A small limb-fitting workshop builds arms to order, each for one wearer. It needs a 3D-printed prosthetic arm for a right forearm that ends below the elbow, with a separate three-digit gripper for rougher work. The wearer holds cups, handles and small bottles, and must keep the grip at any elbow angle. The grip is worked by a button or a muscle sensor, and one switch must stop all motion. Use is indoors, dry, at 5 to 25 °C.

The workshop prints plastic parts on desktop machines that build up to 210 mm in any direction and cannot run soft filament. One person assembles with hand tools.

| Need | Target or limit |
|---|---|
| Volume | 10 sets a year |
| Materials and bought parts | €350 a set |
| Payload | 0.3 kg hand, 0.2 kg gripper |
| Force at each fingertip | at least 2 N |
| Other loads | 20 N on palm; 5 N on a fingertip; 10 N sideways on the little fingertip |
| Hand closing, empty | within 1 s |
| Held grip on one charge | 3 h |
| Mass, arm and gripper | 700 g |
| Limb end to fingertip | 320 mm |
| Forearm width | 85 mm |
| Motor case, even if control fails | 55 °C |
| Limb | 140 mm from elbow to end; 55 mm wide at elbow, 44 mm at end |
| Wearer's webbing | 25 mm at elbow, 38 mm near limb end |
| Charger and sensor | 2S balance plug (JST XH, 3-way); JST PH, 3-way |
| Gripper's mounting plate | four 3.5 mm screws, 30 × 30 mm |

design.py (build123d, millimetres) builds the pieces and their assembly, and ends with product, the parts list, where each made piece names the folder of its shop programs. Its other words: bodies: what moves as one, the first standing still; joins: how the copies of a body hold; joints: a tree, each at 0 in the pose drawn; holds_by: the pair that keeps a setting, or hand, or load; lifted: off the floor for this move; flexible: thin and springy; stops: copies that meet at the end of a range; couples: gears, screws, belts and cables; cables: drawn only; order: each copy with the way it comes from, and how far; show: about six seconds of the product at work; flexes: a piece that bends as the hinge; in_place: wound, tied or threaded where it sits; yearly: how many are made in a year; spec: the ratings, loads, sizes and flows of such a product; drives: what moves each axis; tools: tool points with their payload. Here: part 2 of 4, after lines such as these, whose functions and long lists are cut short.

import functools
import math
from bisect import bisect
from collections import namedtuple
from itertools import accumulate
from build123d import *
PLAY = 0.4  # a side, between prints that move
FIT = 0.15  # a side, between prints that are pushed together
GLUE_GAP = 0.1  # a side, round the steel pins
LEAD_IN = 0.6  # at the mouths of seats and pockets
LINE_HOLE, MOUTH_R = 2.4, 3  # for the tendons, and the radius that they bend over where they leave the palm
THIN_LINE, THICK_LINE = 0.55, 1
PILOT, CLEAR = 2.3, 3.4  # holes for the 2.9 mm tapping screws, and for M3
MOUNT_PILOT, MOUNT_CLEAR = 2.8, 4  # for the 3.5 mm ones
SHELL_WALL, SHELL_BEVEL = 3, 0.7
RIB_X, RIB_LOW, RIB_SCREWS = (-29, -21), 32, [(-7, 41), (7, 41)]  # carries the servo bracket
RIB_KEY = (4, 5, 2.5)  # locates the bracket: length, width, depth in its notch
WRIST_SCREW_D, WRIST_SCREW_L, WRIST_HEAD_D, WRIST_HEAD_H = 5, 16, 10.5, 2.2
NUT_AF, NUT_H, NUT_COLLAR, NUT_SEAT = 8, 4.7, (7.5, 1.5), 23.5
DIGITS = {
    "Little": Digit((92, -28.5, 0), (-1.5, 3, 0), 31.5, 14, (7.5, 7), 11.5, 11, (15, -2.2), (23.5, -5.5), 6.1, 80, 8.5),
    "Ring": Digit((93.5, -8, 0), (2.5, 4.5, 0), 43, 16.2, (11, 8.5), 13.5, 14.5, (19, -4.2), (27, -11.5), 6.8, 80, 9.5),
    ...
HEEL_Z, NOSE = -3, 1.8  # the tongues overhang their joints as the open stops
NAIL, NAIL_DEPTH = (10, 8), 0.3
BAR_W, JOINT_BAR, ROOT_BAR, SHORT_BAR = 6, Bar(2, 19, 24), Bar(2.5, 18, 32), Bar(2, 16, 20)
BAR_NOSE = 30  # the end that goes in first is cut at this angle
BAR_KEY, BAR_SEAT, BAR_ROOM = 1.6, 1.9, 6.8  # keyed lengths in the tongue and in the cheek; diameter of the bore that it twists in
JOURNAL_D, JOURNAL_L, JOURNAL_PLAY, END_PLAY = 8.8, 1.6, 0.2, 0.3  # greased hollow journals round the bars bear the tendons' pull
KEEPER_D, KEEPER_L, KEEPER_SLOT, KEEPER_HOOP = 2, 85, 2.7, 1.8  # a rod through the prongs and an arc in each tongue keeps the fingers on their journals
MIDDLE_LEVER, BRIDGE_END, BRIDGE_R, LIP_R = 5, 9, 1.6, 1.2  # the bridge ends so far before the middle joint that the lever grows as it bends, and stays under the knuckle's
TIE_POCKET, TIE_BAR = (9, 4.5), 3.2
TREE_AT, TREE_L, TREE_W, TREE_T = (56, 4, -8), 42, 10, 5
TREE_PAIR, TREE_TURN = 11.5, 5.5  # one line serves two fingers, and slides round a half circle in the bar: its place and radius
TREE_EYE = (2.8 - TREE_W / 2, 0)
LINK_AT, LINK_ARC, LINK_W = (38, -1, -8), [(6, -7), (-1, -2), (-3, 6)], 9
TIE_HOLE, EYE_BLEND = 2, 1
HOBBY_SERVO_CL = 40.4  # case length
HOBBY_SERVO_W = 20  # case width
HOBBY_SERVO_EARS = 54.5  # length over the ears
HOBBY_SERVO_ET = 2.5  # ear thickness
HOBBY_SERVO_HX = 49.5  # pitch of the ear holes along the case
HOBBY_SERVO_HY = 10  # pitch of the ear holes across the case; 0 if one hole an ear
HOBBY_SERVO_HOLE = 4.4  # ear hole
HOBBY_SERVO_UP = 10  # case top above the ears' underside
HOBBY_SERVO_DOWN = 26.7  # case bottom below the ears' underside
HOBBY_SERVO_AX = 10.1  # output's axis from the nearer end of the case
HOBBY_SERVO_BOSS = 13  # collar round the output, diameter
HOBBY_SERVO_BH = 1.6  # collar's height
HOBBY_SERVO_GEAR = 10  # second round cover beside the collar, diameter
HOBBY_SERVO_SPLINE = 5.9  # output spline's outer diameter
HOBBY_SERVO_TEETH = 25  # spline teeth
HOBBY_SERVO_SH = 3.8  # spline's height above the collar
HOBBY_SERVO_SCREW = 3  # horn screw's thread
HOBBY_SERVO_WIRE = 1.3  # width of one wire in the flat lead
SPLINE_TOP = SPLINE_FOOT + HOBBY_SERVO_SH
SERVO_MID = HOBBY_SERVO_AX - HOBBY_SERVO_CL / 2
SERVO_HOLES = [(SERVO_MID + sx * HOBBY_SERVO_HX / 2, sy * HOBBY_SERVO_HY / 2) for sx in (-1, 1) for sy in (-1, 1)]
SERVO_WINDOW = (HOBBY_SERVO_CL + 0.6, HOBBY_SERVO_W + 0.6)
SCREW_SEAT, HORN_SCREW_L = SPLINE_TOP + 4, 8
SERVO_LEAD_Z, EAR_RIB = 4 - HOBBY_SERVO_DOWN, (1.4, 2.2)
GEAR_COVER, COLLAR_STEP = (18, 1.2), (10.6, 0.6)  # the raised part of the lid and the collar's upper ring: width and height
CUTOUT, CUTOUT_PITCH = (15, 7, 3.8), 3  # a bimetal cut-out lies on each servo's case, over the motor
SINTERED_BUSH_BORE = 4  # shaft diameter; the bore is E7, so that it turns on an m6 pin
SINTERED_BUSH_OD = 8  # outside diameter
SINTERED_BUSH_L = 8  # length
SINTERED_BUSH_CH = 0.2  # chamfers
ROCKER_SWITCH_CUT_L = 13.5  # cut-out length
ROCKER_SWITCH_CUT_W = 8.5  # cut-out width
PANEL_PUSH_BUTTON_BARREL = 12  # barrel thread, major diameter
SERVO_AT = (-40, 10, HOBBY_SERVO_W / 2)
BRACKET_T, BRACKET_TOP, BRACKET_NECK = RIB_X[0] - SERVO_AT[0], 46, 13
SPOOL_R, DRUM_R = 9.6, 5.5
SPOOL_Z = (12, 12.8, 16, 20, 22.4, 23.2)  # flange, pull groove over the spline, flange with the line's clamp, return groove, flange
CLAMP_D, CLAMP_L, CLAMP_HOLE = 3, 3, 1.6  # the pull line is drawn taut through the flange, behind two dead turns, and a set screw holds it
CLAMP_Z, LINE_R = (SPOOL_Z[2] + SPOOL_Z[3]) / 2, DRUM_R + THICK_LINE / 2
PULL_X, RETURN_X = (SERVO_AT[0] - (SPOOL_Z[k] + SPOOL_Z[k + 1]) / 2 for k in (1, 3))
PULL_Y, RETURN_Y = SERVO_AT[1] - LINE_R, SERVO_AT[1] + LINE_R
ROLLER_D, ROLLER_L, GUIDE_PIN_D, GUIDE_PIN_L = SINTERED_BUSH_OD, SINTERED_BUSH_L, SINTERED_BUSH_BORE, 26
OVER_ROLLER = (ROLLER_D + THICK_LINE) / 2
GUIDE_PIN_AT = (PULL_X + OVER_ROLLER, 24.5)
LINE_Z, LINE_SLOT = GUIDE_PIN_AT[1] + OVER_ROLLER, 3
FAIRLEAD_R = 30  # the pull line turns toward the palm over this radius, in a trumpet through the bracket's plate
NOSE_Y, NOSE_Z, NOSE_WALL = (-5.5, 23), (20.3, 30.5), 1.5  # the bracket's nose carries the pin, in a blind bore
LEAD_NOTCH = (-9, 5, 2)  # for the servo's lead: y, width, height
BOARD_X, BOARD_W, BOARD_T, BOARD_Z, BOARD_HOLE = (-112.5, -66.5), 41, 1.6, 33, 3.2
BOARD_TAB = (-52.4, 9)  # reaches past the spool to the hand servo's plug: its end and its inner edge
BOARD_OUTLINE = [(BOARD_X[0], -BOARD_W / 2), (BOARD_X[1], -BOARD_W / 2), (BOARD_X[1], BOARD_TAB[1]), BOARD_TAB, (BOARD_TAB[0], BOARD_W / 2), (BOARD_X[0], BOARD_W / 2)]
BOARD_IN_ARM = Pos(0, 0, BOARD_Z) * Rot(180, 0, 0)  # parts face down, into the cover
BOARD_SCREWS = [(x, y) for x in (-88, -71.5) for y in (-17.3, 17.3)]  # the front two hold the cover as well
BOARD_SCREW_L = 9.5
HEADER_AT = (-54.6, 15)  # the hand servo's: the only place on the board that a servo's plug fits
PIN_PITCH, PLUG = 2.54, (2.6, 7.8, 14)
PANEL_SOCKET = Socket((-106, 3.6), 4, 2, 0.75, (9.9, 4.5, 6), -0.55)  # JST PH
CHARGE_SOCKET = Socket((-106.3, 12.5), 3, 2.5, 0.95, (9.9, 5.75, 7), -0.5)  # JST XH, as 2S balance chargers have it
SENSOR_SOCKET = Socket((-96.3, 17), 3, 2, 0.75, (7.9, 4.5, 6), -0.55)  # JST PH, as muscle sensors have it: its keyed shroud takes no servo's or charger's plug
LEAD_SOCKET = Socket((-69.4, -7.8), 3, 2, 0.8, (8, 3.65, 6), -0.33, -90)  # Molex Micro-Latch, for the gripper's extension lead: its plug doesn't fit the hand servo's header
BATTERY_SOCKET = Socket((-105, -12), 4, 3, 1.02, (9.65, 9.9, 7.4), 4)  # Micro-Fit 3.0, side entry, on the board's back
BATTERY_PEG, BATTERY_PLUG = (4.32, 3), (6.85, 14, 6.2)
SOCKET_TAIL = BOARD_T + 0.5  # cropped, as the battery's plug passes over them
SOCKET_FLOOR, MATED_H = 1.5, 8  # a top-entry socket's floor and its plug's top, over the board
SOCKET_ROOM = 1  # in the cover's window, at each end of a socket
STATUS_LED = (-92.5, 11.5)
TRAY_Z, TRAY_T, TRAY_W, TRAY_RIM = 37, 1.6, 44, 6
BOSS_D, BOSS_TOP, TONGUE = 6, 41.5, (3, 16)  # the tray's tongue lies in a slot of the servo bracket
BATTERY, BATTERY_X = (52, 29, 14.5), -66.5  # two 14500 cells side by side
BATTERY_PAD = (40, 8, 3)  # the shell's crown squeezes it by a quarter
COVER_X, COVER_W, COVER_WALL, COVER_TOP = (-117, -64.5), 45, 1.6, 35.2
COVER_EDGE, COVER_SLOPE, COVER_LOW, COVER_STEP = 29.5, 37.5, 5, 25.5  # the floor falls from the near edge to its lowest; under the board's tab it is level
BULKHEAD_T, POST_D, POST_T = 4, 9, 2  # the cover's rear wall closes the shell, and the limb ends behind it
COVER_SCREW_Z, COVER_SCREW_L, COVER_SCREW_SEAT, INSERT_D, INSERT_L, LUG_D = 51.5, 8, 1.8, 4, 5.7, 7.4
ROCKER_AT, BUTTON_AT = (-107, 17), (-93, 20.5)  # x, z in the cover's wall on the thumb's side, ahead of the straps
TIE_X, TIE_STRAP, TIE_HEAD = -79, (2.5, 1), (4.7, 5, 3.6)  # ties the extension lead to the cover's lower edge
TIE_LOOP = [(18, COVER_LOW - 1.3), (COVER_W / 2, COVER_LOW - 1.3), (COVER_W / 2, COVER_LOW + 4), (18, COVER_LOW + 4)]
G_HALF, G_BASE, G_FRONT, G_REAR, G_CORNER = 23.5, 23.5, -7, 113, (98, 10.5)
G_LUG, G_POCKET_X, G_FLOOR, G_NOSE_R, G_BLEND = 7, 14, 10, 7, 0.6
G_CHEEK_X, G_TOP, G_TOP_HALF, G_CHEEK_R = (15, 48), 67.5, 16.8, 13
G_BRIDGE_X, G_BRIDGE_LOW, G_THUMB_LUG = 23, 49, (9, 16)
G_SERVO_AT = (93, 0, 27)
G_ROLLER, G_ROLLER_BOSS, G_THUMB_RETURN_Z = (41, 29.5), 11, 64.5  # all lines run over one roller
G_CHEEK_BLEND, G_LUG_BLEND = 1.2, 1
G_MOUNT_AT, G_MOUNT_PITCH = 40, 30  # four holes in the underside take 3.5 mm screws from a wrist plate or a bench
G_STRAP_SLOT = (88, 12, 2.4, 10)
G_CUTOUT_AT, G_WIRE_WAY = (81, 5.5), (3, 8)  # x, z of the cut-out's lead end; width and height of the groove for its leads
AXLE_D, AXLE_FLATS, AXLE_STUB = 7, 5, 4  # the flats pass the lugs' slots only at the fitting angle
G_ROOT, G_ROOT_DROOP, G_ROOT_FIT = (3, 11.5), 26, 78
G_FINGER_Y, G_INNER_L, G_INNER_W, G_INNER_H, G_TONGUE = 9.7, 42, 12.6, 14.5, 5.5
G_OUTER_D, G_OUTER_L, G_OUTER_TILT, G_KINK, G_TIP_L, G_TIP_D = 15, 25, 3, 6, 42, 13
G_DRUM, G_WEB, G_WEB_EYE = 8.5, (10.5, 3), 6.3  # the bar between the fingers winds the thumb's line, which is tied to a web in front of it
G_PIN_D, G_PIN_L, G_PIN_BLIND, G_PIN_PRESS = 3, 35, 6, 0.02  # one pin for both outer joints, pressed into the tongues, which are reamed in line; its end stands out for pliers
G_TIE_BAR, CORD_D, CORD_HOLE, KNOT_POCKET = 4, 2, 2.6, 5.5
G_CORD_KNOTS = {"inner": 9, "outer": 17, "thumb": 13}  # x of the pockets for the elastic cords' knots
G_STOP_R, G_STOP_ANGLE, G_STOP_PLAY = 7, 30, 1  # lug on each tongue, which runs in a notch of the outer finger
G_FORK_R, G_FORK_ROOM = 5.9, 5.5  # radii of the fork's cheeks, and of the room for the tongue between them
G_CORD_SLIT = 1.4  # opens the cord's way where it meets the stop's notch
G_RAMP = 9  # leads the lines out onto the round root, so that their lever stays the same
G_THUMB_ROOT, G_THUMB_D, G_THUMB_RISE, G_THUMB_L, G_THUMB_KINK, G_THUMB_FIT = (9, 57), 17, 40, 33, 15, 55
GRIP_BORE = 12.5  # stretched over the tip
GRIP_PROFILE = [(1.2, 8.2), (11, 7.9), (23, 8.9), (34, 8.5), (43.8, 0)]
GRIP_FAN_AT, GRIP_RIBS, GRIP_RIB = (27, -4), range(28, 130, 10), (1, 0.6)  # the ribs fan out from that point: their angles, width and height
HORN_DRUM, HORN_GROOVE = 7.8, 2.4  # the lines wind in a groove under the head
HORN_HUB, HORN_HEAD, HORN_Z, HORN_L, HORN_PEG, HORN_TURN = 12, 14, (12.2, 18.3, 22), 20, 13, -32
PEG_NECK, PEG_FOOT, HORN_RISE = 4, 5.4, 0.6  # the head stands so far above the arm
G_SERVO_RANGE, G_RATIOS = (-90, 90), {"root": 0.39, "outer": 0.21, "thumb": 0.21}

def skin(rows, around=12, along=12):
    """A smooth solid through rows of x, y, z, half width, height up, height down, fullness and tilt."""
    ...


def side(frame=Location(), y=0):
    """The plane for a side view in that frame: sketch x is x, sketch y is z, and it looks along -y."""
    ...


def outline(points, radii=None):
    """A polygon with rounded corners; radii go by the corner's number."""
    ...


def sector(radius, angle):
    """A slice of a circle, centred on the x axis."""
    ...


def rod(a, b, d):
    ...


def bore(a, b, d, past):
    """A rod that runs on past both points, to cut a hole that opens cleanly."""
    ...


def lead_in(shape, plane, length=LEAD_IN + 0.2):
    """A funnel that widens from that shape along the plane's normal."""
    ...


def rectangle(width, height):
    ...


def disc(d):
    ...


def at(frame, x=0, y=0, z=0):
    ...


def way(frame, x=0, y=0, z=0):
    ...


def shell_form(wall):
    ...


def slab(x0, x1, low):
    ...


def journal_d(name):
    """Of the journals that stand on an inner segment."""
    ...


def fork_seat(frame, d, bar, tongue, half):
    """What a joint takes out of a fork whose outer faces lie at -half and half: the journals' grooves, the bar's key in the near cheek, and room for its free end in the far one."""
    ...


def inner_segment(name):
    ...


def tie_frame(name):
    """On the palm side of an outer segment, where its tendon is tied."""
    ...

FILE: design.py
def tip_way(name):
    """The frame of the floor of the tendon's way in an outer segment, from its lip; and its length."""
    a, b = Vector(DIGITS[name].d / 2 - 0.5, 0, -MIDDLE_LEVER - THIN_LINE / 2), Vector(at(tie_frame(name), -3, 0, 0))
    return Pos(a) * Rot(0, math.degrees(math.atan2(a.Z - b.Z, b.X - a.X)), 0), (b - a).length


def outer_segment(name):
    digit = DIGITS[name]
    r, tip_r, (lx, lz), (px, pz) = digit.d / 2, digit.tip_r, digit.last, digit.pad
    nose, fork = r + NOSE, max(r - 0.1, digit.tongues[1] / 2 + JOURNAL_L + END_PLAY + BAR_SEAT)
    slope, droop = math.degrees(math.atan2(-lz, lx - 4)), math.degrees(math.atan2(lz - pz, px - lx))
    rows = [(-r - 1, 0, fork, r - 0.1, 0), (0, 0, fork, r - 0.1, 0), (lx * 0.55, lz * 0.35, (r + tip_r) / 2, (r + tip_r) / 2 - 0.4, slope * 0.8),
            (lx, lz, tip_r + 0.7, tip_r + 0.5, (slope + droop) / 2), (px, pz, tip_r, tip_r - 0.3, droop)]
    for angle in (30, 55, 76):
        ahead, size = tip_r * 1.05 * math.sin(math.radians(angle)), math.cos(math.radians(angle))
        rows.append((px + ahead * math.cos(math.radians(droop)), pz - ahead * math.sin(math.radians(droop)), tip_r * size, (tip_r - 0.3) * size, droop))
    form, tip = skin([(x, 0, z, half, high, high, 2.7 if x <= 0 else 2.3 if x < lx else 2.1, tilt) for x, z, half, high, tilt in rows], along=20), Pos(px, 0, pz) * Rot(0, droop, 0)
    with BuildPart() as segment:
        add(form)
        with BuildSketch(Plane(tip * Pos(0, 0, 1.5))):  # nail
            RectangleRounded(*NAIL, 3.2)
        nail = extrude(amount=tip_r + 1, mode=Mode.PRIVATE)
        add(nail - Pos(Vector(way(tip, 0, 0, -1)) * NAIL_DEPTH) * form, mode=Mode.SUBTRACT)
        with BuildSketch(side()):  # round ends of the fork
            add(outline([(0, r + 2), (0.5 - r, 2.2), (0.5 - r, -2.2), (0, -r - 2), (-20, -r - 2), (-20, r + 2)], {1: 4, 2: 4}))
        extrude(amount=12, both=True, mode=Mode.SUBTRACT)
        with BuildSketch(side()):  # slot for the tongue, straight and bent; its end is the open stop
            add(outline([(-20, 0), (r, 0), (nose, 3.2), (nose, 20), (-20, 20)]))
            Circle(r)
            Rectangle(30, 2 * (r + PLAY + 0.2), align=(Align.MAX, Align.CENTER), rotation=digit.bend)
            Rectangle(20, 40, align=(Align.MAX, Align.CENTER))
        extrude(amount=digit.tongues[1] / 2 + PLAY, both=True, mode=Mode.SUBTRACT)
        for cut in fork_seat(Location(), journal_d(name), JOINT_BAR, digit.tongues[1], fork):
            add(cut, mode=Mode.SUBTRACT)
        with BuildSketch(Plane(tie_frame(name) * Pos(0, 0, 2.8))):  # pocket and bar where the tendon is tied
            RectangleRounded(*TIE_POCKET, 1.5)
        pocket = extrude(amount=-12, mode=Mode.PRIVATE)
        add(pocket - tie_frame(name) * rod((0, -5, 0), (0, 5, 0), TIE_BAR), mode=Mode.SUBTRACT)
        frame, run = tip_way(name)
        with BuildSketch(side(frame)):  # the tendon's way to that pocket, with a round lip
            add(outline([(-3, TIE_HOLE), (run, TIE_HOLE), (run, 0), (0, 0), (0, -6), (-3, -6)], {3: LIP_R}))
        extrude(amount=TIE_HOLE / 2, both=True, mode=Mode.SUBTRACT)
    return segment.part


def make_little_finger_inner():
    return inner_segment("Little")


def make_little_finger_outer():
    return outer_segment("Little")


def make_ring_finger_inner():
    return inner_segment("Ring")


def make_ring_finger_outer():
    return outer_segment("Ring")


def make_middle_finger_inner():
    return inner_segment("Middle")


def make_middle_finger_outer():
    return outer_segment("Middle")


def make_index_finger_inner():
    return inner_segment("Index")


def make_index_finger_outer():
    return outer_segment("Index")


def make_thumb_inner():
    return inner_segment("Thumb")


def make_thumb_outer():
    return outer_segment("Thumb")


def torsion_bar(size):
    with BuildPart() as bar:
        with BuildSketch(Plane.YZ):
            end, half, nose = size.length / 2, size.t / 2, size.t * math.tan(math.radians(BAR_NOSE))
            add(outline([(-end, -half), (end, -half), (end - nose, half), (-end, half)]))
        extrude(amount=BAR_W / 2, both=True)
    return bar.part


def make_hinge_bar():
    return torsion_bar(JOINT_BAR)


def make_root_hinge_bar():
    return torsion_bar(ROOT_BAR)


def make_short_hinge_bar():
    return torsion_bar(SHORT_BAR)


def make_keeper_rod():
    with BuildPart() as keeper:
        with BuildSketch():
            Circle(KEEPER_D / 2)
        extrude(amount=KEEPER_L)
    return keeper.part


def make_whippletree():
    w, l = TREE_W / 2, TREE_L / 2
    with BuildPart() as tree:
        with BuildSketch():
            add(outline([(w, -l), (w, l), (-w + 2, l), (-w - 1, 0), (-w + 2, -l)], {0: 1.5, 1: 1.5, 2: 3, 3: 30, 4: 3}))
            with Locations(TREE_EYE):
                Circle(LINE_HOLE / 2, mode=Mode.SUBTRACT)
        extrude(amount=TREE_T / 2, both=True)
        fillet(tree.edges().filter_by(Plane.XY), EYE_BLEND)
        with BuildSketch():  # the two tunnels
            with Locations((w - 1, -TREE_PAIR), (w - 1, TREE_PAIR)):
                Circle(TREE_TURN + TIE_HOLE - THIN_LINE / 2)
                Circle(TREE_TURN - THIN_LINE / 2, mode=Mode.SUBTRACT)
        extrude(amount=TIE_HOLE / 2, both=True, mode=Mode.SUBTRACT)
    return tree.part


def make_balance_link():
    with BuildPart() as link:
        with BuildSketch():
            SlotArc(Edge.make_three_point_arc(*LINK_ARC), LINK_W)
            with Locations(*LINK_ARC):
                Circle(LINE_HOLE / 2, mode=Mode.SUBTRACT)
        extrude(amount=TREE_T / 2, both=True)
        fillet(link.edges().filter_by(Plane.XY), EYE_BLEND)
    return link.part


# ---------------------------------------------------------------- hand drive
def make_servo_bracket():
    x, y, z = SERVO_AT
    y0, y1 = y + SERVO_MID - HOBBY_SERVO_EARS / 2 - 1.5, y + SERVO_MID + HOBBY_SERVO_EARS / 2 + 1.5
    (pin_x, pin_z), (near, far), (low, high) = GUIDE_PIN_AT, NOSE_Y, NOSE_Z
    back, front = RETURN_X - 1.5, x + BRACKET_T
    with BuildPart() as bracket:
        with BuildSketch(Plane.YZ.offset(x)):
            add(outline([(y0, 0), (y1, 0), (y1, HOBBY_SERVO_W + 3), (far, LINE_Z + 4), (BRACKET_NECK, BRACKET_TOP), (-BRACKET_NECK, BRACKET_TOP),
                         (-BRACKET_NECK - 3, HOBBY_SERVO_W + 6), (y0 + 6, HOBBY_SERVO_W + 3), (y0, HOBBY_SERVO_W)], {4: 3, 5: 3, 6: 3}))
            with Locations((y + SERVO_MID, z)):
                Rectangle(*SERVO_WINDOW, mode=Mode.SUBTRACT)
            with Locations((y + SERVO_MID, 0)):  # lead-in of the window
                Trapezoid(SERVO_WINDOW[0] + 2 * LEAD_IN, LEAD_IN + 0.2, 45, align=(Align.CENTER, Align.MIN), mode=Mode.SUBTRACT)
            with Locations((LEAD_NOTCH[0], low)):
                Rectangle(LEAD_NOTCH[1], 2 * LEAD_NOTCH[2], mode=Mode.SUBTRACT)
            with Locations((0, BRACKET_TOP)):  # notch for the rib's key
                Rectangle(RIB_KEY[1] + 2 * FIT, 2 * RIB_KEY[2], mode=Mode.SUBTRACT)
                Trapezoid(RIB_KEY[1] + 2 * (FIT + LEAD_IN), LEAD_IN + 0.2, 45, rotation=180, align=(Align.CENTER, Align.MIN), mode=Mode.SUBTRACT)
            with Locations(*[(y + u, z + v) for u, v in SERVO_HOLES]):
                Circle(MOUNT_PILOT / 2, mode=Mode.SUBTRACT)
        extrude(amount=BRACKET_T)
        with BuildSketch(Plane.YZ.offset(front)):  # blind, as the battery lies behind them
            with Locations(*RIB_SCREWS):
                Circle(MOUNT_PILOT / 2)
        extrude(amount=NOSE_WALL - BRACKET_T, mode=Mode.SUBTRACT)
        with BuildSketch(side(y=far)):  # nose
            add(outline([(x, low), (x, high), (back, high), (back, low)], {2: 5}))
        extrude(amount=far - near)
        with BuildSketch(side(y=PULL_Y)):  # room for the roller
            add(outline([(back, low), (pin_x + OVER_ROLLER + 0.5, low), (pin_x + OVER_ROLLER + 0.5, high), (back, high)]))
        extrude(amount=ROLLER_L / 2 + 0.2, both=True, mode=Mode.SUBTRACT)
        with BuildSketch(side(y=PULL_Y)):  # the pull line's groove along the nose
            with Locations((x, LINE_Z)):
                Rectangle(BRACKET_T, LINE_SLOT, align=(Align.MAX, Align.CENTER))
        extrude(amount=LINE_SLOT / 2, both=True, mode=Mode.SUBTRACT)
        with BuildSketch(Plane((x, PULL_Y, LINE_Z))):  # its fairlead
            mouth_r = LINE_HOLE / 2 + FAIRLEAD_R - math.sqrt(FAIRLEAD_R ** 2 - BRACKET_T ** 2)
            with BuildLine():
                TangentArc((0, LINE_HOLE / 2), (BRACKET_T, mouth_r), tangent=(1, 0))
                Polyline((BRACKET_T, mouth_r), (BRACKET_T, 0), (0, 0), (0, LINE_HOLE / 2))
            make_face()
        revolve(axis=Axis((x, PULL_Y, LINE_Z), (1, 0, 0)), mode=Mode.SUBTRACT)
        with BuildSketch(side(y=RETURN_Y)):  # the slack return lines' way, round the nose's end
            floor = LINE_Z - LINE_SLOT / 2
            add(outline([(back, low), (RETURN_X + 0.5, low), (RETURN_X + 0.5, floor), (front, floor), (front, floor + LINE_SLOT), (back, floor + LINE_SLOT)], {2: 4}))
        extrude(amount=LINE_SLOT / 2, both=True, mode=Mode.SUBTRACT)
        add(rod((pin_x, near + NOSE_WALL, pin_z), (pin_x, far, pin_z), GUIDE_PIN_D + 2 * GLUE_GAP), mode=Mode.SUBTRACT)
        add(lead_in(disc(GUIDE_PIN_D + 2 * GLUE_GAP), Plane((pin_x, far - LEAD_IN, pin_z), z_dir=(0, 1, 0))), mode=Mode.SUBTRACT)
        slot, mouth = rectangle(TONGUE[1] + 2 * FIT, TRAY_T + 2 * FIT), Plane((x + LEAD_IN, 0, TRAY_Z - TRAY_T / 2), x_dir=(0, 1, 0), z_dir=(-1, 0, 0))
        extrude(mouth * slot, amount=-TONGUE[0], mode=Mode.SUBTRACT)  # for the tray's tongue
        add(lead_in(slot, mouth), mode=Mode.SUBTRACT)
    return bracket.part


def spline_socket():
    """For the 25-tooth servo spline, at the level of its top."""
    with BuildSketch(Plane.XY.offset(SPLINE_TOP), mode=Mode.PRIVATE) as socket:
        Circle(HOBBY_SERVO_SPLINE / 2 + 0.02)
        with PolarLocations(HOBBY_SERVO_SPLINE / 2, HOBBY_SERVO_TEETH):
            Rectangle(0.5, 0.26, mode=Mode.SUBTRACT)
    return socket.sketch


def make_battery_tray():
    """It carries the pack, and is the lid of the board and the cover that hang under it."""
    length, width, high = BATTERY
    low, back, front = TRAY_Z - TRAY_T, BATTERY_X - length / 2 - TRAY_T - FIT, SERVO_AT[0]
    half = [(back, TRAY_W / 2), (BOARD_TAB[0] + 2, TRAY_W / 2), (front, BRACKET_NECK), (front, TONGUE[1] / 2), (front + TONGUE[0], TONGUE[1] / 2)]
    with BuildPart() as tray:
        with BuildSketch(Plane.XY.offset(low)):
            add(outline([*half, *[(x, -y) for x, y in half[::-1]]], {0: 2, 1: 4, 4: 1, 5: 1, 8: 4, 9: 2}))
        extrude(amount=TRAY_T)
        with BuildSketch(Plane.XY.offset(TRAY_Z)):  # end wall; the bosses hold the pack sideways and the bracket in front
            with Locations((back + TRAY_T / 2, 4)):
                Rectangle(TRAY_T, width / 2)
        extrude(amount=TRAY_RIM)
        with BuildSketch(Plane.XY.offset(BOARD_Z)):
            with Locations(*BOARD_SCREWS):
                Circle(BOSS_D / 2)
        extrude(amount=BOSS_TOP - BOARD_Z)
        with BuildSketch(Plane.XY.offset(BOARD_Z)):
            with Locations(*BOARD_SCREWS):
                Circle(PILOT / 2)
        extrude(amount=BOSS_TOP - BOARD_Z, mode=Mode.SUBTRACT)
    return tray.part


def cover_form(inset, back):
    """The cover's outside, or with an inset its inside: a wedge under the board, and a shallow end under the board's tab."""
    half, slope = COVER_W / 2 - inset, math.tan(math.radians(COVER_SLOPE))
    edge = COVER_EDGE + inset * (math.hypot(1, slope) - slope)
    foot = lambda z: (-half + (edge - z - inset) / slope, z + inset)
    tab_side = 2 - BOARD_TAB[1] - inset
    with BuildPart(mode=Mode.PRIVATE) as form:
        with BuildSketch(Plane.YZ.offset(back)):
            add(outline([(-half, COVER_TOP), (-half, edge), foot(COVER_LOW), (half, COVER_LOW + inset), (half, COVER_TOP)], {2: 6 - inset, 3: 2.4 - inset}))
        extrude(amount=COVER_X[1] - inset - back)
        with BuildSketch(Plane.YZ.offset(COVER_X[1] - inset)):
            add(outline([(-half, COVER_TOP), (-half, edge), foot(COVER_STEP), (tab_side, COVER_STEP + inset), (tab_side, COVER_TOP)], {3: 2.4 - inset}))
        extrude(amount=BOARD_TAB[0] + 2 - COVER_X[1])
    return form.part


def wall_frame(x, z, turn=0):
    """Of a switch in the cover's wall; z points out."""
    return Pos(x, COVER_W / 2, z) * Rot(-90, 0, 0) * Rot(0, 0, turn)

def make_board_cover():
    back, wall, face = COVER_X[0], COVER_X[0] + BULKHEAD_T, BOARD_Z - BOARD_T
    posts = [(x, y) for x, y in BOARD_SCREWS[2:]]
    with BuildPart() as cover:
        add(cover_form(0, back))
        add(shell_form(SHELL_WALL + 0.3) & slab(back, wall, COVER_EDGE))
        add(cover_form(COVER_WALL, wall).cut(*[rod((x, y, 0), (x, y, face), POST_D) for x, y in posts]), mode=Mode.SUBTRACT)
        for x, y in posts:  # wells for the screws that it shares with the board
            add([rod((x, y, 0), (x, y, face - POST_T), 6.2), rod((x, y, 0), (x, y, face), CLEAR)], mode=Mode.SUBTRACT)
        with BuildSketch(Plane.YZ.offset(back)):  # the cover screw's head lies below the face that the limb meets
            with Locations((0, COVER_SCREW_Z + 3)):
                SlotCenterToCenter(6, 6.4, rotation=90)
        extrude(amount=COVER_SCREW_SEAT, mode=Mode.SUBTRACT)
        add(rod((back, 0, COVER_SCREW_Z), (wall, 0, COVER_SCREW_Z), CLEAR), mode=Mode.SUBTRACT)
        with BuildSketch(Plane(BOARD_IN_ARM).offset(BOARD_T + 2)):  # ways to the plugs and the light, and one window for the charger and the sensor
            with Locations(HEADER_AT, LEAD_SOCKET.at):
                Rectangle(PLUG[0] + 2 * PLAY, PLUG[1] + 2 * PLAY)
            for socket in (CHARGE_SOCKET, SENSOR_SOCKET):
                with Locations(socket_frame(socket) * Pos(0, socket.offset)):
                    Rectangle(socket.size[0] + 2 * SOCKET_ROOM, socket.size[1] + 2 * PLAY)
            with Locations(STATUS_LED):
                Circle(1.25)
        extrude(amount=face, mode=Mode.SUBTRACT)
        with BuildSketch(side(y=COVER_W / 2)):
            with Locations(ROCKER_AT):
                Rectangle(ROCKER_SWITCH_CUT_W, ROCKER_SWITCH_CUT_L + 0.2)
            with Locations(BUTTON_AT):
                Circle(PANEL_PUSH_BUTTON_BARREL / 2 + 0.1)
        extrude(amount=COVER_WALL, mode=Mode.SUBTRACT)
        with BuildSketch(Plane.YZ.offset(TIE_X)):  # two slots for the cable tie
            (y, _), (_, z), t = TIE_LOOP[0], TIE_LOOP[2], TIE_STRAP[1] + PLAY
            add(outline([(y - t, 0), (y, 0), (y, z), (COVER_W, z), (COVER_W, z + t), (y - t, z + t)]))
        extrude(amount=TIE_STRAP[0] / 2 + 0.25, both=True, mode=Mode.SUBTRACT)
    return cover.part


def socket_frame(socket):
    return Pos(*socket.at) * Rot(0, 0, socket.turn)


def pin_places(socket):
    """Of a socket's pins, in its frame; the battery's has two rows."""
    rows = 2 if socket is BATTERY_SOCKET else 1
    count = socket.pins // rows
    return [((k - (count - 1) / 2) * socket.pitch, -row * socket.pitch) for row in range(rows) for k in range(count)]


def make_control_board():
    with BuildPart() as board:
        with BuildSketch():
            add(outline(BOARD_OUTLINE))
            with Locations(*BOARD_SCREWS):
                Circle(BOARD_HOLE / 2, mode=Mode.SUBTRACT)
            with Locations(HEADER_AT), GridLocations(0, PIN_PITCH, 1, 3):
                Circle(0.5, mode=Mode.SUBTRACT)
            for socket in (PANEL_SOCKET, CHARGE_SOCKET, SENSOR_SOCKET, LEAD_SOCKET, BATTERY_SOCKET):
                with Locations(*[socket_frame(socket) * Pos(*place) for place in pin_places(socket)]):
                    Circle(socket.hole / 2, mode=Mode.SUBTRACT)
            with Locations(Vector(BATTERY_SOCKET.at) + (0, BATTERY_PEG[0])):
                Circle(BATTERY_PEG[1] / 2, mode=Mode.SUBTRACT)
        extrude(amount=BOARD_T)
    return board.part


# ---------------------------------------------------------------- gripper
G_ROOT_FRAME = Pos(G_ROOT[0], 0, G_ROOT[1]) * Rot(0, 0, 180) * Rot(0, G_ROOT_DROOP, 0)  # x along the inner fingers, z their palm side
G_FINGER_TIP, G_THUMB_TIP = Pos(G_OUTER_L, 0, 0) * Rot(0, -G_KINK, 0), Pos(G_THUMB_L, 0, 0) * Rot(0, -G_THUMB_KINK, 0)
G_THUMB_FRAME = Pos(G_THUMB_ROOT[0], 0, G_THUMB_ROOT[1]) * Rot(0, 180 + G_THUMB_RISE, 0)


def outer_frame(y):
    return G_ROOT_FRAME * Pos(G_INNER_L, y, 0) * Rot(0, G_OUTER_TILT - G_ROOT_DROOP, 0)


def make_gripper_body():
    x0, x1 = G_CHEEK_X
    sx, _, sz = G_SERVO_AT
    with BuildPart() as body:
        with BuildSketch():  # the base, with its rear corners cut off
            add(outline([(G_FRONT, -G_HALF), (G_CORNER[0], -G_HALF), (G_REAR, -G_CORNER[1]), (G_REAR, G_CORNER[1]), (G_CORNER[0], G_HALF), (G_FRONT, G_HALF)], {1: 2, 2: 2, 3: 2, 4: 2}))
        extrude(amount=G_BASE)
        fillet(body.edges().filter_by(Axis.Y).group_by(Axis.X)[0], G_NOSE_R)
        chamfer([edge for edge in body.edges() - body.edges().filter_by(Axis.Z) if abs(edge.center().Y) > 1], G_BLEND)
        with BuildPart():
            with BuildSketch(side()):
                add(outline([(x0 - 8, G_FLOOR), (x1 - 3.2, G_FLOOR), (x1 + 2, G_TOP), (x0, G_TOP), (x0, G_BASE - 0.3), (x0 - 8, G_BASE - 0.3)], {2: G_CHEEK_R, 4: 7}))
            extrude(amount=G_HALF, both=True)
            with BuildSketch(Plane.YZ):  # the cheeks lean in
                foot = G_HALF - G_BLEND - 0.2
                add(outline([(-foot, 0), (foot, 0), (foot, G_BASE - 2), (G_TOP_HALF, G_TOP + 1), (-G_TOP_HALF, G_TOP + 1), (-foot, G_BASE - 2)]))
            extrude(amount=G_REAR, mode=Mode.INTERSECT)
            fillet([edge for edge in edges() if edge.center().Z > G_BASE - 1 and all(v.Y * edge.center().Y > 1 for v in edge.vertices())], G_CHEEK_BLEND)
        with BuildSketch():  # the room for the fingers
            with Locations((G_POCKET_X, 0)):
                Rectangle(40, 2 * (G_HALF - G_LUG), align=(Align.MAX, Align.CENTER))
        extrude(amount=G_BASE + 10, mode=Mode.SUBTRACT)
        with BuildSketch(side()):  # the way between the cheeks, under the bridge
            add(outline([(0, G_FLOOR), (x1 - 6, G_FLOOR), (x1 + 4, G_BASE + 1), (x1 + 4, G_TOP + 1), (G_BRIDGE_X, G_TOP + 1), (G_BRIDGE_X, G_BRIDGE_LOW), (0, G_BRIDGE_LOW)]))
        extrude(amount=G_THUMB_LUG[0] - 0.5, both=True, mode=Mode.SUBTRACT)
        with BuildSketch(Plane.XY.offset(G_FLOOR)):  # seat for the servo's ears
            with Locations((sx + SERVO_MID, 0)):
                RectangleRounded(HOBBY_SERVO_EARS + 2.5, HOBBY_SERVO_W - 1, 1)
        extrude(amount=sz - G_FLOOR)
        inner, outer = G_THUMB_LUG
        with BuildPart():
            with BuildSketch(side(y=outer), side(y=-inner)):  # lugs for the thumb
                add(outline([(0.5, G_BRIDGE_LOW), (x0 + 3, G_BRIDGE_LOW - 2), (x0 + 3, G_TOP), (0.5, G_TOP)], {0: 4, 3: 8}))
            extrude(amount=outer - inner)
            fillet([edge for edge in edges().filter_by(Plane.XZ) if abs(edge.center().Y) > inner + 1 and edge.center().X < x0], G_LUG_BLEND)
        with BuildSketch(side()):
            with Locations(G_THUMB_ROOT):
                Circle(G_THUMB_D / 2 + 1)
        extrude(amount=inner, both=True, mode=Mode.SUBTRACT)
        for centre, half in ((G_ROOT, G_HALF - G_LUG), (G_THUMB_ROOT, inner)):  # keyhole seats for the axles
            with BuildSketch(side()):
                with Locations(centre):
                    Circle(AXLE_D / 2 + 0.25)
                    Rectangle(15, AXLE_FLATS + 0.5, align=(Align.MAX, Align.CENTER))
            extrude(amount=half + AXLE_STUB, both=True, mode=Mode.SUBTRACT)
        with BuildSketch():
            with Locations((sx + SERVO_MID, 0)):
                Rectangle(*SERVO_WINDOW)
            with Locations((sx + HOBBY_SERVO_AX, 0)):  # notch for the lead
                Rectangle(5, 5)
        extrude(amount=sz, mode=Mode.SUBTRACT)
        with BuildSketch(Plane.YZ.offset(sx + SERVO_MID)):  # the window's lead-in
            with Locations((0, G_BASE)):
                Trapezoid(SERVO_WINDOW[1] + 2 * LEAD_IN, LEAD_IN + 0.2, 45, rotation=180, align=(Align.CENTER, Align.MIN))
        extrude(amount=SERVO_WINDOW[0] / 2, both=True, mode=Mode.SUBTRACT)
        with BuildSketch():
            with Locations((G_MOUNT_AT, 0)):
                with GridLocations(G_MOUNT_PITCH, G_MOUNT_PITCH, 2, 2):
                    Circle(MOUNT_PILOT / 2)
        extrude(amount=14, mode=Mode.SUBTRACT)
        with BuildSketch(Plane.YZ.offset(G_REAR)):  # the lead lies in a groove under the rear wall
            SlotCenterToCenter(2 * (sz + SERVO_LEAD_Z + 0.7), 5, rotation=90)
        extrude(amount=sx - G_REAR, mode=Mode.SUBTRACT)
        (x, z), wall, end = G_CUTOUT_AT, SERVO_WINDOW[1] / 2, sx + SERVO_MID + SERVO_WINDOW[0] / 2
        with BuildSketch():  # pocket for the cut-out, open to the underside
            with Locations((x + PLAY, 0)):
                Rectangle(CUTOUT[0] + 2 * PLAY, HOBBY_SERVO_W / 2 + CUTOUT[2] + PLAY, align=(Align.MAX, Align.MIN))
        extrude(amount=z + CUTOUT[1] / 2 + PLAY, mode=Mode.SUBTRACT)
        with BuildSketch():  # its leads run round the servo's corner
            add(outline([(x, 0), (x, wall + G_WIRE_WAY[0]), (end + G_WIRE_WAY[0], wall + G_WIRE_WAY[0]), (end + G_WIRE_WAY[0], 0)], {2: G_WIRE_WAY[0]}))
        extrude(amount=G_WIRE_WAY[1], mode=Mode.SUBTRACT)
        with BuildSketch(Plane.XY.offset(sz)):
            with Locations(*[(sx + u, v) for u, v in SERVO_HOLES]):
                Circle(MOUNT_PILOT / 2)
        extrude(amount=-12, mode=Mode.SUBTRACT)
        x, z, width, high = G_STRAP_SLOT
        with BuildSketch(side(y=-G_HALF + 6), side(y=G_HALF)):
            with Locations((x, z)):
                Rectangle(width, high)
        extrude(amount=6, mode=Mode.SUBTRACT)
        with BuildSketch():  # the slots open to the underside, for a cable tie round each wall
            with Locations(*[(x, hand * (G_HALF - 4.5)) for hand in (-1, 1)]):
                Rectangle(width, 3)
        extrude(amount=z, mode=Mode.SUBTRACT)
        x, z = G_ROLLER
        for hand in (-1, 1):  # bosses that keep the lines on the roller
            add(rod((x, hand * (ROLLER_L / 2 + 0.2), z), (x, hand * G_THUMB_LUG[0], z), G_ROLLER_BOSS))
        add(rod((x, -GUIDE_PIN_L / 2, z), (x, G_HALF, z), GUIDE_PIN_D + 2 * GLUE_GAP), mode=Mode.SUBTRACT)  # blind from the far side
        add(lead_in(disc(GUIDE_PIN_D + 2 * GLUE_GAP), Plane((x, G_HALF - 2.2, z), z_dir=(0, 1, 0)), 2), mode=Mode.SUBTRACT)
        add(bore((x0, 0, G_THUMB_RETURN_Z), (G_BRIDGE_X, 0, G_THUMB_RETURN_Z), CORD_HOLE, 1), mode=Mode.SUBTRACT)
    return body.part


def axle(half, turn):
    """A round axle whose stubs have flats; turn is their angle from the digit."""
    with BuildPart(mode=Mode.PRIVATE) as shaft:
        with BuildSketch(side()):
            Circle(AXLE_D / 2)
            Rectangle(AXLE_D + 1, AXLE_FLATS, rotation=turn, mode=Mode.INTERSECT)
        extrude(amount=half + AXLE_STUB - PLAY, both=True)
        chamfer(shaft.faces().filter_by(Axis.Y).edges(), 0.4)
    return shaft.part


def make_gripper_inner_fingers():
    h, w, length = G_INNER_H / 2, G_INNER_W / 2, G_INNER_L
    with BuildPart() as pair:
        for y in (-G_FINGER_Y, G_FINGER_Y):
            with BuildPart() as finger:
                with BuildSketch(Plane.YZ.offset(-h)):
                    with Locations((y, 0)):
                        RectangleRounded(2 * w, 2 * h, 4.5)
                extrude(amount=length + 2 * h)
                with BuildSketch(side()):  # round root; the bevel lets the outer finger bend
                    add(outline([(0, -h - 2), (length - 14, -h - 2), (length, -4.5), (length, 0), (length - 6, 3.5), (length - 23, h + 1), (0, h + 2), (-h + 0.5, 2.5), (-h + 0.5, -2.5)], {7: 5, 8: 5}))
                    with Locations((length, 0)):
                        Circle(5)
                extrude(amount=30, both=True, mode=Mode.INTERSECT)
                with BuildSketch(side(y=y - G_TONGUE / 2), side(y=y + G_TONGUE / 2 + 5)):  # tongue
                    with Locations((length, 0)):
                        Circle(6.4)
                        Rectangle(20, 30, align=(Align.MIN, Align.CENTER))
                extrude(amount=5, mode=Mode.SUBTRACT)
                with BuildSketch(side(y=y)):  # the outer finger's stop
                    with Locations(Location((length, 0), G_ROOT_DROOP - G_OUTER_TILT)):
                        add(sector(G_STOP_R, G_STOP_ANGLE))
                extrude(amount=G_TONGUE / 2, both=True)
                with BuildSketch(side(y=y)):
                    add(outline([(G_RAMP, h - 3.7), (-1, h + 0.2), (G_RAMP, h + 1)]))
                extrude(amount=LINE_HOLE / 2, both=True, mode=Mode.SUBTRACT)
                add(rod((G_CORD_KNOTS["inner"], y, -2), (G_CORD_KNOTS["inner"], y, -h - 1), KNOT_POCKET), mode=Mode.SUBTRACT)
                for up, closed, d in ((1, length - 18, TIE_HOLE), (-1, length - 10, CORD_HOLE)):  # ways of the pull line and the elastic cord
                    add(rod((G_RAMP - 0.2, y, up * (h - 2.5)), (closed + 1, y, up * (h - 2.5)), d), mode=Mode.SUBTRACT)
                    with BuildSketch(Plane.XY.offset(up * (h - 3.7))):
                        with Locations((closed, y)):
                            Rectangle(length, d + 0.3, align=(Align.MIN, Align.CENTER))
                    extrude(amount=up * h, mode=Mode.SUBTRACT)
        add(rod((0, -G_FINGER_Y, 0), (0, G_FINGER_Y, 0), G_DRUM))
        add(axle(G_HALF - G_LUG, G_ROOT_DROOP - G_ROOT_FIT))
        with BuildSketch():  # web with the eye for the thumb's line
            Rectangle(G_WEB[0], G_FINGER_Y, align=(Align.MIN, Align.CENTER))
            with Locations((G_WEB_EYE, 0)):
                Circle(LINE_HOLE / 2, mode=Mode.SUBTRACT)
        extrude(amount=G_WEB[1] / 2, both=True)
        add(rod((length, -30, 0), (length, 30, 0), G_PIN_D - G_PIN_PRESS), mode=Mode.SUBTRACT)
        for y in (-G_FINGER_Y, G_FINGER_Y):
            add(lead_in(disc(G_PIN_D - G_PIN_PRESS), Plane((length, y - G_TONGUE / 2 + LEAD_IN, 0), z_dir=(0, -1, 0))), mode=Mode.SUBTRACT)
    return pair.part


def tip_form(d=G_TIP_D):
    """The last part of a gripper digit, along x from its kink."""
    r = d / 2
    with BuildPart(mode=Mode.PRIVATE) as tip:
        with BuildSketch():
            with BuildLine():
                Polyline((G_TIP_L, 0), (0, 0), (0, r), (G_TIP_L - r, r))
                RadiusArc((G_TIP_L - r, r), (G_TIP_L, 0), r)
            make_face()
        revolve(axis=Axis.X)
    return tip.part


def gripper_digit(d, tip):
    """A straight first part, a kink and the tip, with the way for its pull line and the pocket where that is tied."""
    with BuildPart(mode=Mode.PRIVATE) as digit:
        with BuildSketch(Plane.YZ.offset(-d / 2)):
            RectangleRounded(d, d, d / 2 - 1)
        extrude(amount=tip.position.X + d / 2 + 4)
        split(bisect_by=Plane(tip * Plane.YZ.location), keep=Keep.BOTTOM)
        add(tip * tip_form())
        with BuildSketch(Plane(tip * Pos(10, 0, 0.5))):
            RectangleRounded(*TIE_POCKET, 1.5)
        pocket = extrude(amount=9, mode=Mode.PRIVATE)
        add(pocket - tip * rod((10, -5, 3.8), (10, 5, 3.8), G_TIE_BAR), mode=Mode.SUBTRACT)
        add(rod((-d / 2, 0, d / 2 - 2), at(tip, 7, 0, 3), TIE_HOLE), mode=Mode.SUBTRACT)
    return digit.part


def make_gripper_outer_finger(pin_reach=G_PIN_BLIND):
    r = G_OUTER_D / 2
    bevel = outline([(-20, -20), (1, -20), (0, 0), (3, r), (6, 20), (-20, 20)])
    with BuildPart() as finger:
        add(gripper_digit(G_OUTER_D, G_FINGER_TIP))
        with BuildSketch(side()):  # fork round the pin, bevelled for the bend
            add(bevel)
            Circle(G_FORK_R, mode=Mode.SUBTRACT)
        extrude(amount=r + 1, both=True, mode=Mode.SUBTRACT)
        with BuildSketch(side()):  # the slot for the tongue is open right up to the bevel
            Circle(G_FORK_ROOM)
            add(sector(G_STOP_R + PLAY, G_STOP_ANGLE + G_STOP_PLAY + G_RATIOS["outer"] * (G_SERVO_RANGE[1] - G_SERVO_RANGE[0])))
            add(bevel)
        extrude(amount=G_TONGUE / 2 + PLAY, both=True, mode=Mode.SUBTRACT)
        add(rod((0, pin_reach, 0), (0, -r - 1, 0), G_PIN_D + PLAY), mode=Mode.SUBTRACT)  # the pin comes from the far side
        add(lead_in(disc(G_PIN_D + PLAY), Plane((0, LEAD_IN - r, 0), z_dir=(0, -1, 0))), mode=Mode.SUBTRACT)
        knot = G_CORD_KNOTS["outer"]
        add([rod((0, 0, 2.7 - r), (knot, 0, 3.5 - r), CORD_HOLE), rod((knot, 0, 6 - r), (knot, 0, -r - 1), KNOT_POCKET)], mode=Mode.SUBTRACT)
        with BuildSketch():
            Rectangle(G_FORK_ROOM, G_CORD_SLIT, align=(Align.MIN, Align.CENTER))
        extrude(amount=CORD_HOLE - r, mode=Mode.SUBTRACT)
    return finger.part


def make_gripper_far_finger():
    """The same finger, but the pin passes through it."""
    return make_gripper_outer_finger(G_OUTER_D)


def make_gripper_thumb():
    r = G_THUMB_D / 2
    with BuildPart() as thumb:
        add(gripper_digit(G_THUMB_D, G_THUMB_TIP))
        with BuildSketch(side()):
            add(outline([(0, r + 2), (0.5 - r, 2.2), (0.5 - r, -2.2), (0, -r - 2), (-20, -r - 2), (-20, r + 2)], {1: 4, 2: 4}))
        extrude(amount=r + 1, both=True, mode=Mode.SUBTRACT)
        add(axle(G_THUMB_LUG[0], G_THUMB_RISE - G_THUMB_FIT))
        knot, floor = G_CORD_KNOTS["thumb"], G_THUMB_RETURN_Z - G_THUMB_ROOT[1] - CORD_D / 2
        with BuildSketch(side()):  # the elastic cord lies in a groove round the back of the root
            add(outline([(2, 0), (-r - 1, 0), (-r - 1, -r - 1), (2, -r - 1)]))
            Circle(floor, mode=Mode.SUBTRACT)
        extrude(amount=CORD_HOLE / 2 + 0.15, both=True, mode=Mode.SUBTRACT)
        add([rod((1, 0, -floor - 0.8), (knot, 0, 4 - r), CORD_HOLE), rod((knot, 0, 6.5 - r), (knot, 0, -r - 1), KNOT_POCKET)], mode=Mode.SUBTRACT)
    return thumb.part


def make_gripper_horn():
    low, neck, top = HORN_Z
    with BuildPart() as horn:
        with BuildSketch(Plane.XY.offset(neck)):
            Circle(HORN_HEAD / 2)
            add(outline([(0, -5.5), (HORN_L, -2.2), (HORN_L, 2.2), (0, 5.5)], {1: 2, 2: 2}))
        extrude(amount=top - neck)
        chamfer(horn.edges().group_by(Axis.Z)[-1], 0.7)
        with BuildSketch(Plane.XY.offset(top)):
            Circle(HORN_HEAD / 2 - 0.8)
        extrude(amount=HORN_RISE, taper=40)
        with BuildSketch(Plane.XZ):
            add(outline([(0, low), (HORN_HUB / 2, low), (HORN_HUB / 2, neck - HORN_GROOVE), (HORN_DRUM / 2, neck - HORN_GROOVE), (HORN_DRUM / 2, neck), (0, neck)]))
        revolve(axis=Axis.Z)
        with BuildSketch(Plane.XZ):  # peg with a neck for the lines
            add(outline([(HORN_PEG, neck), (HORN_PEG + PEG_NECK / 2, neck), (HORN_PEG + PEG_NECK / 2, neck - 2), (HORN_PEG + PEG_FOOT / 2, neck - 2), (HORN_PEG + PEG_FOOT / 2, neck - 4.5), (HORN_PEG, neck - 4.5)]))
        revolve(axis=Axis((HORN_PEG, 0, 0), (0, 0, 1)))
        extrude(spline_socket(), amount=low - SPLINE_TOP, mode=Mode.SUBTRACT)
        with BuildSketch(Plane.XZ):  # the screw's hole and seat
            add(outline([(0, low), (HOBBY_SERVO_SPLINE / 2 + 0.4, low), (CLEAR / 2, low + 1.6), (CLEAR / 2, SCREW_SEAT), (3.4, SCREW_SEAT), (3.4, top - 1), (4.6, top + HORN_RISE), (0, top + HORN_RISE)]))
        revolve(axis=Axis.Z, mode=Mode.SUBTRACT)
    return horn.part


# ---------------------------------------------------------------- bought pieces
def grip_form(grow):
    profile = [Vector(x + grow * (r == 0), r + grow * (r > 0)) for x, r in GRIP_PROFILE]
    with BuildPart(mode=Mode.PRIVATE) as form:
        with BuildSketch():
            with BuildLine():
                Polyline(profile[-1], (profile[0].X, 0), profile[0])
                Spline(*profile, tangents=[(1, 0), (0, -1)])
            make_face()
        revolve(axis=Axis.X)
    return form.part


def make_tip_grip():
    """Gel fingertip grip: vented pad with a fan of ribs, rolled cuff, two windows, open over the nail."""
    (x, z), (width, height) = GRIP_FAN_AT, GRIP_RIB
    with BuildPart() as grip:
        with BuildSketch(side()):  # ribs of the pad
            with Locations(*[Location((x, z), angle) * Pos(6.5, 0) for angle in GRIP_RIBS]):
                Rectangle(20, width - 0.1, align=(Align.MIN, Align.CENTER))
        extrude(amount=12, both=True)
        add(grip_form(height), mode=Mode.INTERSECT)
        add(grip_form(0))
        with BuildSketch():  # cuff
            with Locations((2.4, GRIP_PROFILE[0][1] - 0.5)):
                Circle(1.8)
        revolve(axis=Axis.X)
        with BuildSketch(side(y=3.4), side(y=-0.6)):  # vents between the middle ribs
            with Locations(*[Location((x, z), angle + 5) * Pos(8, 0) for angle in GRIP_RIBS[2:6]]):
                Rectangle(12, width - 0.3, align=(Align.MIN, Align.CENTER))
        extrude(amount=2.8, mode=Mode.SUBTRACT)
        add(tip_form(GRIP_BORE), mode=Mode.SUBTRACT)
        with BuildSketch(side()):
            with Locations((G_TIP_L, -9.3)):
                SlotOverall(44, 15)
        extrude(amount=15, both=True, mode=Mode.SUBTRACT)
        for angle, across in ((0, 13.5), (180, 10)):
            with BuildSketch(Plane(Rot(angle, 0, 0))):
                with Locations((10, 0)):
                    SlotOverall(across, 7.2, rotation=90)
            extrude(amount=15, mode=Mode.SUBTRACT)
    return grip.part


def make_hobby_servo_case():
    mid = HOBBY_SERVO_AX - HOBBY_SERVO_CL / 2
    with BuildPart() as case:
        with Locations((mid, 0, (HOBBY_SERVO_UP - HOBBY_SERVO_DOWN) / 2)):
            Box(HOBBY_SERVO_CL, HOBBY_SERVO_W, HOBBY_SERVO_UP + HOBBY_SERVO_DOWN)
        fillet(case.edges().filter_by(Axis.Z), HOBBY_SERVO_W * 0.05)
        for z in (HOBBY_SERVO_UP - 0.28 * (HOBBY_SERVO_UP + HOBBY_SERVO_DOWN) * 0.5, 0.25 * HOBBY_SERVO_UP - 0.75 * HOBBY_SERVO_DOWN):  # seams between lid, middle and floor
            with BuildSketch(Plane.XY.offset(z)):
                with Locations((mid, 0)):
                    Rectangle(HOBBY_SERVO_CL + 1, HOBBY_SERVO_W + 1)
                    Rectangle(HOBBY_SERVO_CL - 0.5, HOBBY_SERVO_W - 0.5, mode=Mode.SUBTRACT)
            extrude(amount=0.25, mode=Mode.SUBTRACT)
        with BuildSketch(Plane.XY.offset(HOBBY_SERVO_UP)):  # the lid steps down round its gear cover
            with Locations((mid, 0)):
                Rectangle(HOBBY_SERVO_CL + 1, HOBBY_SERVO_W + 1)
                Rectangle(HOBBY_SERVO_CL / 2 - 1, GEAR_COVER[0], align=(Align.MAX, Align.CENTER), mode=Mode.SUBTRACT)
                SlotCenterToCenter(-2 * mid, GEAR_COVER[0], mode=Mode.SUBTRACT)
        extrude(amount=-GEAR_COVER[1], mode=Mode.SUBTRACT)
        with BuildSketch():
            with Locations((mid, 0)):
                RectangleRounded(HOBBY_SERVO_EARS, HOBBY_SERVO_W, HOBBY_SERVO_W * 0.08)
                with Locations(*[(x, y) for x in (-HOBBY_SERVO_HX / 2, HOBBY_SERVO_HX / 2) for y in (-HOBBY_SERVO_HY / 2, HOBBY_SERVO_HY / 2)]):
                    Circle(HOBBY_SERVO_HOLE / 2, mode=Mode.SUBTRACT)
        extrude(amount=HOBBY_SERVO_ET)
        with BuildSketch(side()):  # a rib on each ear, between its holes
            with Locations((mid, HOBBY_SERVO_ET)):
                Trapezoid(HOBBY_SERVO_EARS, EAR_RIB[1], 18, align=(Align.CENTER, Align.MIN))
        extrude(amount=EAR_RIB[0] / 2, both=True)
        with Locations((0, 0, HOBBY_SERVO_UP)):
            Cylinder(HOBBY_SERVO_BOSS / 2, HOBBY_SERVO_BH - COLLAR_STEP[1], align=(Align.CENTER, Align.CENTER, Align.MIN))
            Cylinder(COLLAR_STEP[0] / 2, HOBBY_SERVO_BH, align=(Align.CENTER, Align.CENTER, Align.MIN))
        with Locations((-HOBBY_SERVO_BOSS / 2 - HOBBY_SERVO_GEAR * 0.15, 0, HOBBY_SERVO_UP + HOBBY_SERVO_BH / 2)):
            Cylinder(HOBBY_SERVO_GEAR / 2, HOBBY_SERVO_BH)
        with Locations((0, 0, HOBBY_SERVO_UP + HOBBY_SERVO_BH)):
            Hole(HOBBY_SERVO_SPLINE / 2 + 0.2, 2)
        with Locations((HOBBY_SERVO_AX, 0, 4 - HOBBY_SERVO_DOWN)):
            Box(3, 3 * HOBBY_SERVO_WIRE + 0.6, HOBBY_SERVO_WIRE + 0.6, mode=Mode.SUBTRACT)  # where the lead comes out
    return case.part


def make_hobby_servo_output():
    low, top = HOBBY_SERVO_UP + HOBBY_SERVO_BH - 2, HOBBY_SERVO_UP + HOBBY_SERVO_BH + HOBBY_SERVO_SH
    with BuildPart() as output:
        with Locations((0, 0, (low + top) / 2)):
            Cylinder(HOBBY_SERVO_SPLINE / 2, top - low)
        with Locations((0, 0, top - HOBBY_SERVO_SH / 2 + 0.2)):
            with PolarLocations(HOBBY_SERVO_SPLINE / 2, HOBBY_SERVO_TEETH):
                Box(0.1 * HOBBY_SERVO_SPLINE, 1.3 * HOBBY_SERVO_SPLINE / HOBBY_SERVO_TEETH, HOBBY_SERVO_SH - 0.4, mode=Mode.SUBTRACT)  # between the teeth
        with Locations((0, 0, top)):
            Hole(HOBBY_SERVO_SCREW / 2, HOBBY_SERVO_SH + 1)
    return output.part


def make_thermal_cutout():
    """It senses through its underside, and its two leads leave at +x."""
    with BuildPart() as cutout:
        Box(*CUTOUT, align=(Align.MAX, Align.CENTER, Align.MIN))
        fillet(cutout.edges().filter_by(Axis.X), 1)
    return cutout.part


def make_spool():
    """Winch spool with two grooves, for the 25-tooth spline."""
    z0, z1, z2, z3, z4, z5 = SPOOL_Z
    with BuildPart() as spool:
        with BuildSketch(Plane.XZ):
            add(outline([(HOBBY_SERVO_SPLINE / 2 + 0.4, z0), (SPOOL_R, z0), (SPOOL_R, z1), (DRUM_R, z1), (DRUM_R, z2), (SPOOL_R, z2), (SPOOL_R, z3), (DRUM_R, z3), (DRUM_R, z4),
                         (SPOOL_R, z4), (SPOOL_R, z5), (3.2, z5), (3.2, SCREW_SEAT), (CLEAR / 2, SCREW_SEAT), (CLEAR / 2, z0 + 1.6)]))
        revolve(axis=Axis.Z)
        extrude(spline_socket(), amount=z0 - SPLINE_TOP, mode=Mode.SUBTRACT)
        add([rod((0, LINE_R + 0.3, z2), (0, LINE_R + 0.3, z3), CLAMP_HOLE), rod((0, LINE_R, CLAMP_Z), (0, SPOOL_R, CLAMP_Z), CLAMP_D)], mode=Mode.SUBTRACT)
        add(rod((0, -LINE_R - 0.3, z4), (0, -LINE_R - 0.3, z5), CLAMP_HOLE), mode=Mode.SUBTRACT)  # the return lines are tied here
    return spool.part


def make_line_screw():
    with BuildPart() as part:
        Cylinder(CLAMP_D / 2, CLAMP_L, align=(Align.CENTER, Align.CENTER, Align.MAX))
        chamfer(part.edges().sort_by(Axis.Z)[0], 0.35)
        with BuildSketch():
            RegularPolygon(0.75, 6, major_radius=False)
        extrude(amount=-1.2, mode=Mode.SUBTRACT)
    return part.part


def make_sintered_bush_bush():
    with BuildPart() as bush:
        Cylinder(SINTERED_BUSH_OD / 2, SINTERED_BUSH_L, align=(Align.CENTER, Align.CENTER, Align.MIN))
        Cylinder(SINTERED_BUSH_BORE / 2, 3 * SINTERED_BUSH_L, mode=Mode.SUBTRACT)
        chamfer(bush.edges().filter_by(GeomType.CIRCLE), SINTERED_BUSH_CH)
    return bush.part


def screw(d, length, head_d, head_h, point):
    """A round-headed screw with a cross recess; the face that bears is z = 0."""
    with BuildPart() as part:
        with BuildSketch(Plane.XZ):
            add(outline([(0, -length), (d / 2 - point * 0.45, -length), (d / 2, point - length), (d / 2, 0), (head_d / 2, 0), (head_d / 2, head_h), (0, head_h)], {5: head_h * 0.6}))
        revolve(axis=Axis.Z)
        with BuildSketch(Plane.XZ, Plane.YZ):
            add(outline([(-d * 0.48, head_h), (d * 0.48, head_h), (0.3, 0.5), (-0.3, 0.5)]))
        extrude(amount=d * 0.1, both=True, mode=Mode.SUBTRACT)
    return part.part


def make_wrist_screw():
    with BuildPart() as part:
        add(screw(WRIST_SCREW_D, WRIST_SCREW_L, WRIST_HEAD_D, WRIST_HEAD_H, 0.6))
        with Locations((0, 0, WRIST_HEAD_H + 0.3)):  # a shallow ring parts the rim from the raised middle
            Torus(WRIST_HEAD_D / 2 - 2, 0.7, mode=Mode.SUBTRACT)
    return part.part


def make_board_screw():
    return screw(2.9, BOARD_SCREW_L, 5.5, 2.4, 2.3)


def make_mounting_screw(length):
    return screw(3.5, length, 6.6, 2.9, 2.8)


def make_horn_screw():
    return screw(HOBBY_SERVO_SCREW, HORN_SCREW_L, 5.6, 2.4, 0.4)


def make_cover_screw():
    with BuildPart() as part:
        with BuildSketch(Plane.XZ):
            with BuildLine():
                Polyline((1.15, 1.65), (0, 1.65), (0, -COVER_SCREW_L), (1.15, -COVER_SCREW_L), (1.5, 0.35 - COVER_SCREW_L), (1.5, 0), (2.85, 0), (2.85, 0.25))
                RadiusArc((2.85, 0.25), (1.15, 1.65), -3.5)
            make_face()
        revolve(axis=Axis.Z)
        with BuildSketch(Plane.XY.offset(1.65)):
            RegularPolygon(1, 6, major_radius=False)
        extrude(amount=-1.1, mode=Mode.SUBTRACT)
    return part.part


def make_cover_insert():
    with BuildPart() as insert:
        Cylinder(INSERT_D / 2, INSERT_L, align=(Align.CENTER, Align.CENTER, Align.MAX))
        Hole(1.5)
    return insert.part


def make_wrist_nut():
    with BuildPart() as nut:
        with BuildSketch():
            RegularPolygon(NUT_AF / 2, 6, major_radius=False)
            Circle(WRIST_SCREW_D / 2, mode=Mode.SUBTRACT)
        extrude(amount=NUT_H)
        with BuildSketch(Plane.XY.offset(NUT_H)):  # the collar with its nylon ring
            Circle(NUT_COLLAR[0] / 2)
            Circle(WRIST_SCREW_D / 2, mode=Mode.SUBTRACT)
        extrude(amount=NUT_COLLAR[1])
    return nut.part


def make_dowel(d, length):
    with BuildPart() as dowel:
        Cylinder(d / 2, length, align=(Align.CENTER, Align.CENTER, Align.MIN))
        chamfer(dowel.edges().filter_by(GeomType.CIRCLE), d / 10)
    return dowel.part


def make_battery():
    with BuildPart() as pack:
        Box(*BATTERY, align=(Align.CENTER, Align.CENTER, Align.MIN))
        fillet(pack.edges().filter_by(Axis.X), BATTERY[2] / 2 - 0.1)
    return pack.part

def make_battery_pad():
    with BuildPart() as pad:
        Box(*BATTERY_PAD, align=(Align.CENTER, Align.CENTER, Align.MIN))
    return pad.part


def make_cable_tie():
    (width, t), (y, z) = TIE_STRAP, TIE_LOOP[1]
    with BuildPart() as tie:
        with BuildSketch(Plane.YZ):
            add(outline(TIE_LOOP))
            offset(amount=t)
            add(outline(TIE_LOOP), mode=Mode.SUBTRACT)
        extrude(amount=width / 2, both=True)
        with Locations((0, y + t / 2, z - t / 2)):
            Box(*TIE_HEAD, align=(Align.CENTER, Align.MIN, Align.MIN))
    return tie.part


def make_pin_header(tail=3, pin=0.64):
    with BuildPart() as header:
        Box(PIN_PITCH, 3 * PIN_PITCH, PIN_PITCH, align=(Align.CENTER, Align.CENTER, Align.MIN))
        with BuildSketch(Plane.XY.offset(-tail)):
            with GridLocations(0, PIN_PITCH, 1, 3):
                Rectangle(pin, pin)
        extrude(amount=tail + PIN_PITCH + 6)
    return header.part


def make_lead_coupler():
    return make_pin_header(6, 0.6)  # its pins just fill the contacts of the plug that it is glued into


def make_servo_plug():
    with BuildPart() as plug:
        Box(*PLUG, align=(Align.CENTER, Align.CENTER, Align.MIN))
        chamfer(plug.edges().filter_by(Axis.Z).group_by(Axis.X)[-1], 0.5)  # two bevelled corners; plus is the middle pin, so a plug put on the wrong way does no harm
        with BuildSketch():
            with GridLocations(0, PIN_PITCH, 1, 3):
                Rectangle(0.6, 0.6)  # the contacts grip the pins
        extrude(amount=7, mode=Mode.SUBTRACT)
    return plug.part


def make_top_socket(socket):
    """A shrouded socket whose plug comes from above, with the slot for the plug's key."""
    length, width, high = socket.size
    with BuildPart() as part:
        with Locations((0, socket.offset, 0)):
            Box(*socket.size, align=(Align.CENTER, Align.CENTER, Align.MIN))
        with BuildSketch(Plane.XY.offset(SOCKET_FLOOR)):
            with Locations((0, socket.offset)):
                Rectangle(length - 1.2, width - 1.2)
                Rectangle(socket.pitch, width, align=(Align.CENTER, Align.MIN))
        extrude(amount=high, mode=Mode.SUBTRACT)
        with BuildSketch(Plane.XY.offset(-SOCKET_TAIL)):
            with Locations(*pin_places(socket)):
                Rectangle(0.5, 0.5)
        extrude(amount=SOCKET_TAIL + high - 1)
    return part.part


def make_top_plug(socket):
    length, width, _ = socket.size
    with BuildPart() as plug:
        with BuildSketch(Plane.XY.offset(SOCKET_FLOOR)):
            with Locations((0, socket.offset)):
                Rectangle(length - 1.2, width - 1.2)
                Rectangle(socket.pitch - 0.2, width / 2, align=(Align.CENTER, Align.MIN))  # key
            with Locations(*pin_places(socket)):
                Rectangle(0.46, 0.46, mode=Mode.SUBTRACT)  # the contacts grip the pins
        extrude(amount=MATED_H - SOCKET_FLOOR)
    return plug.part
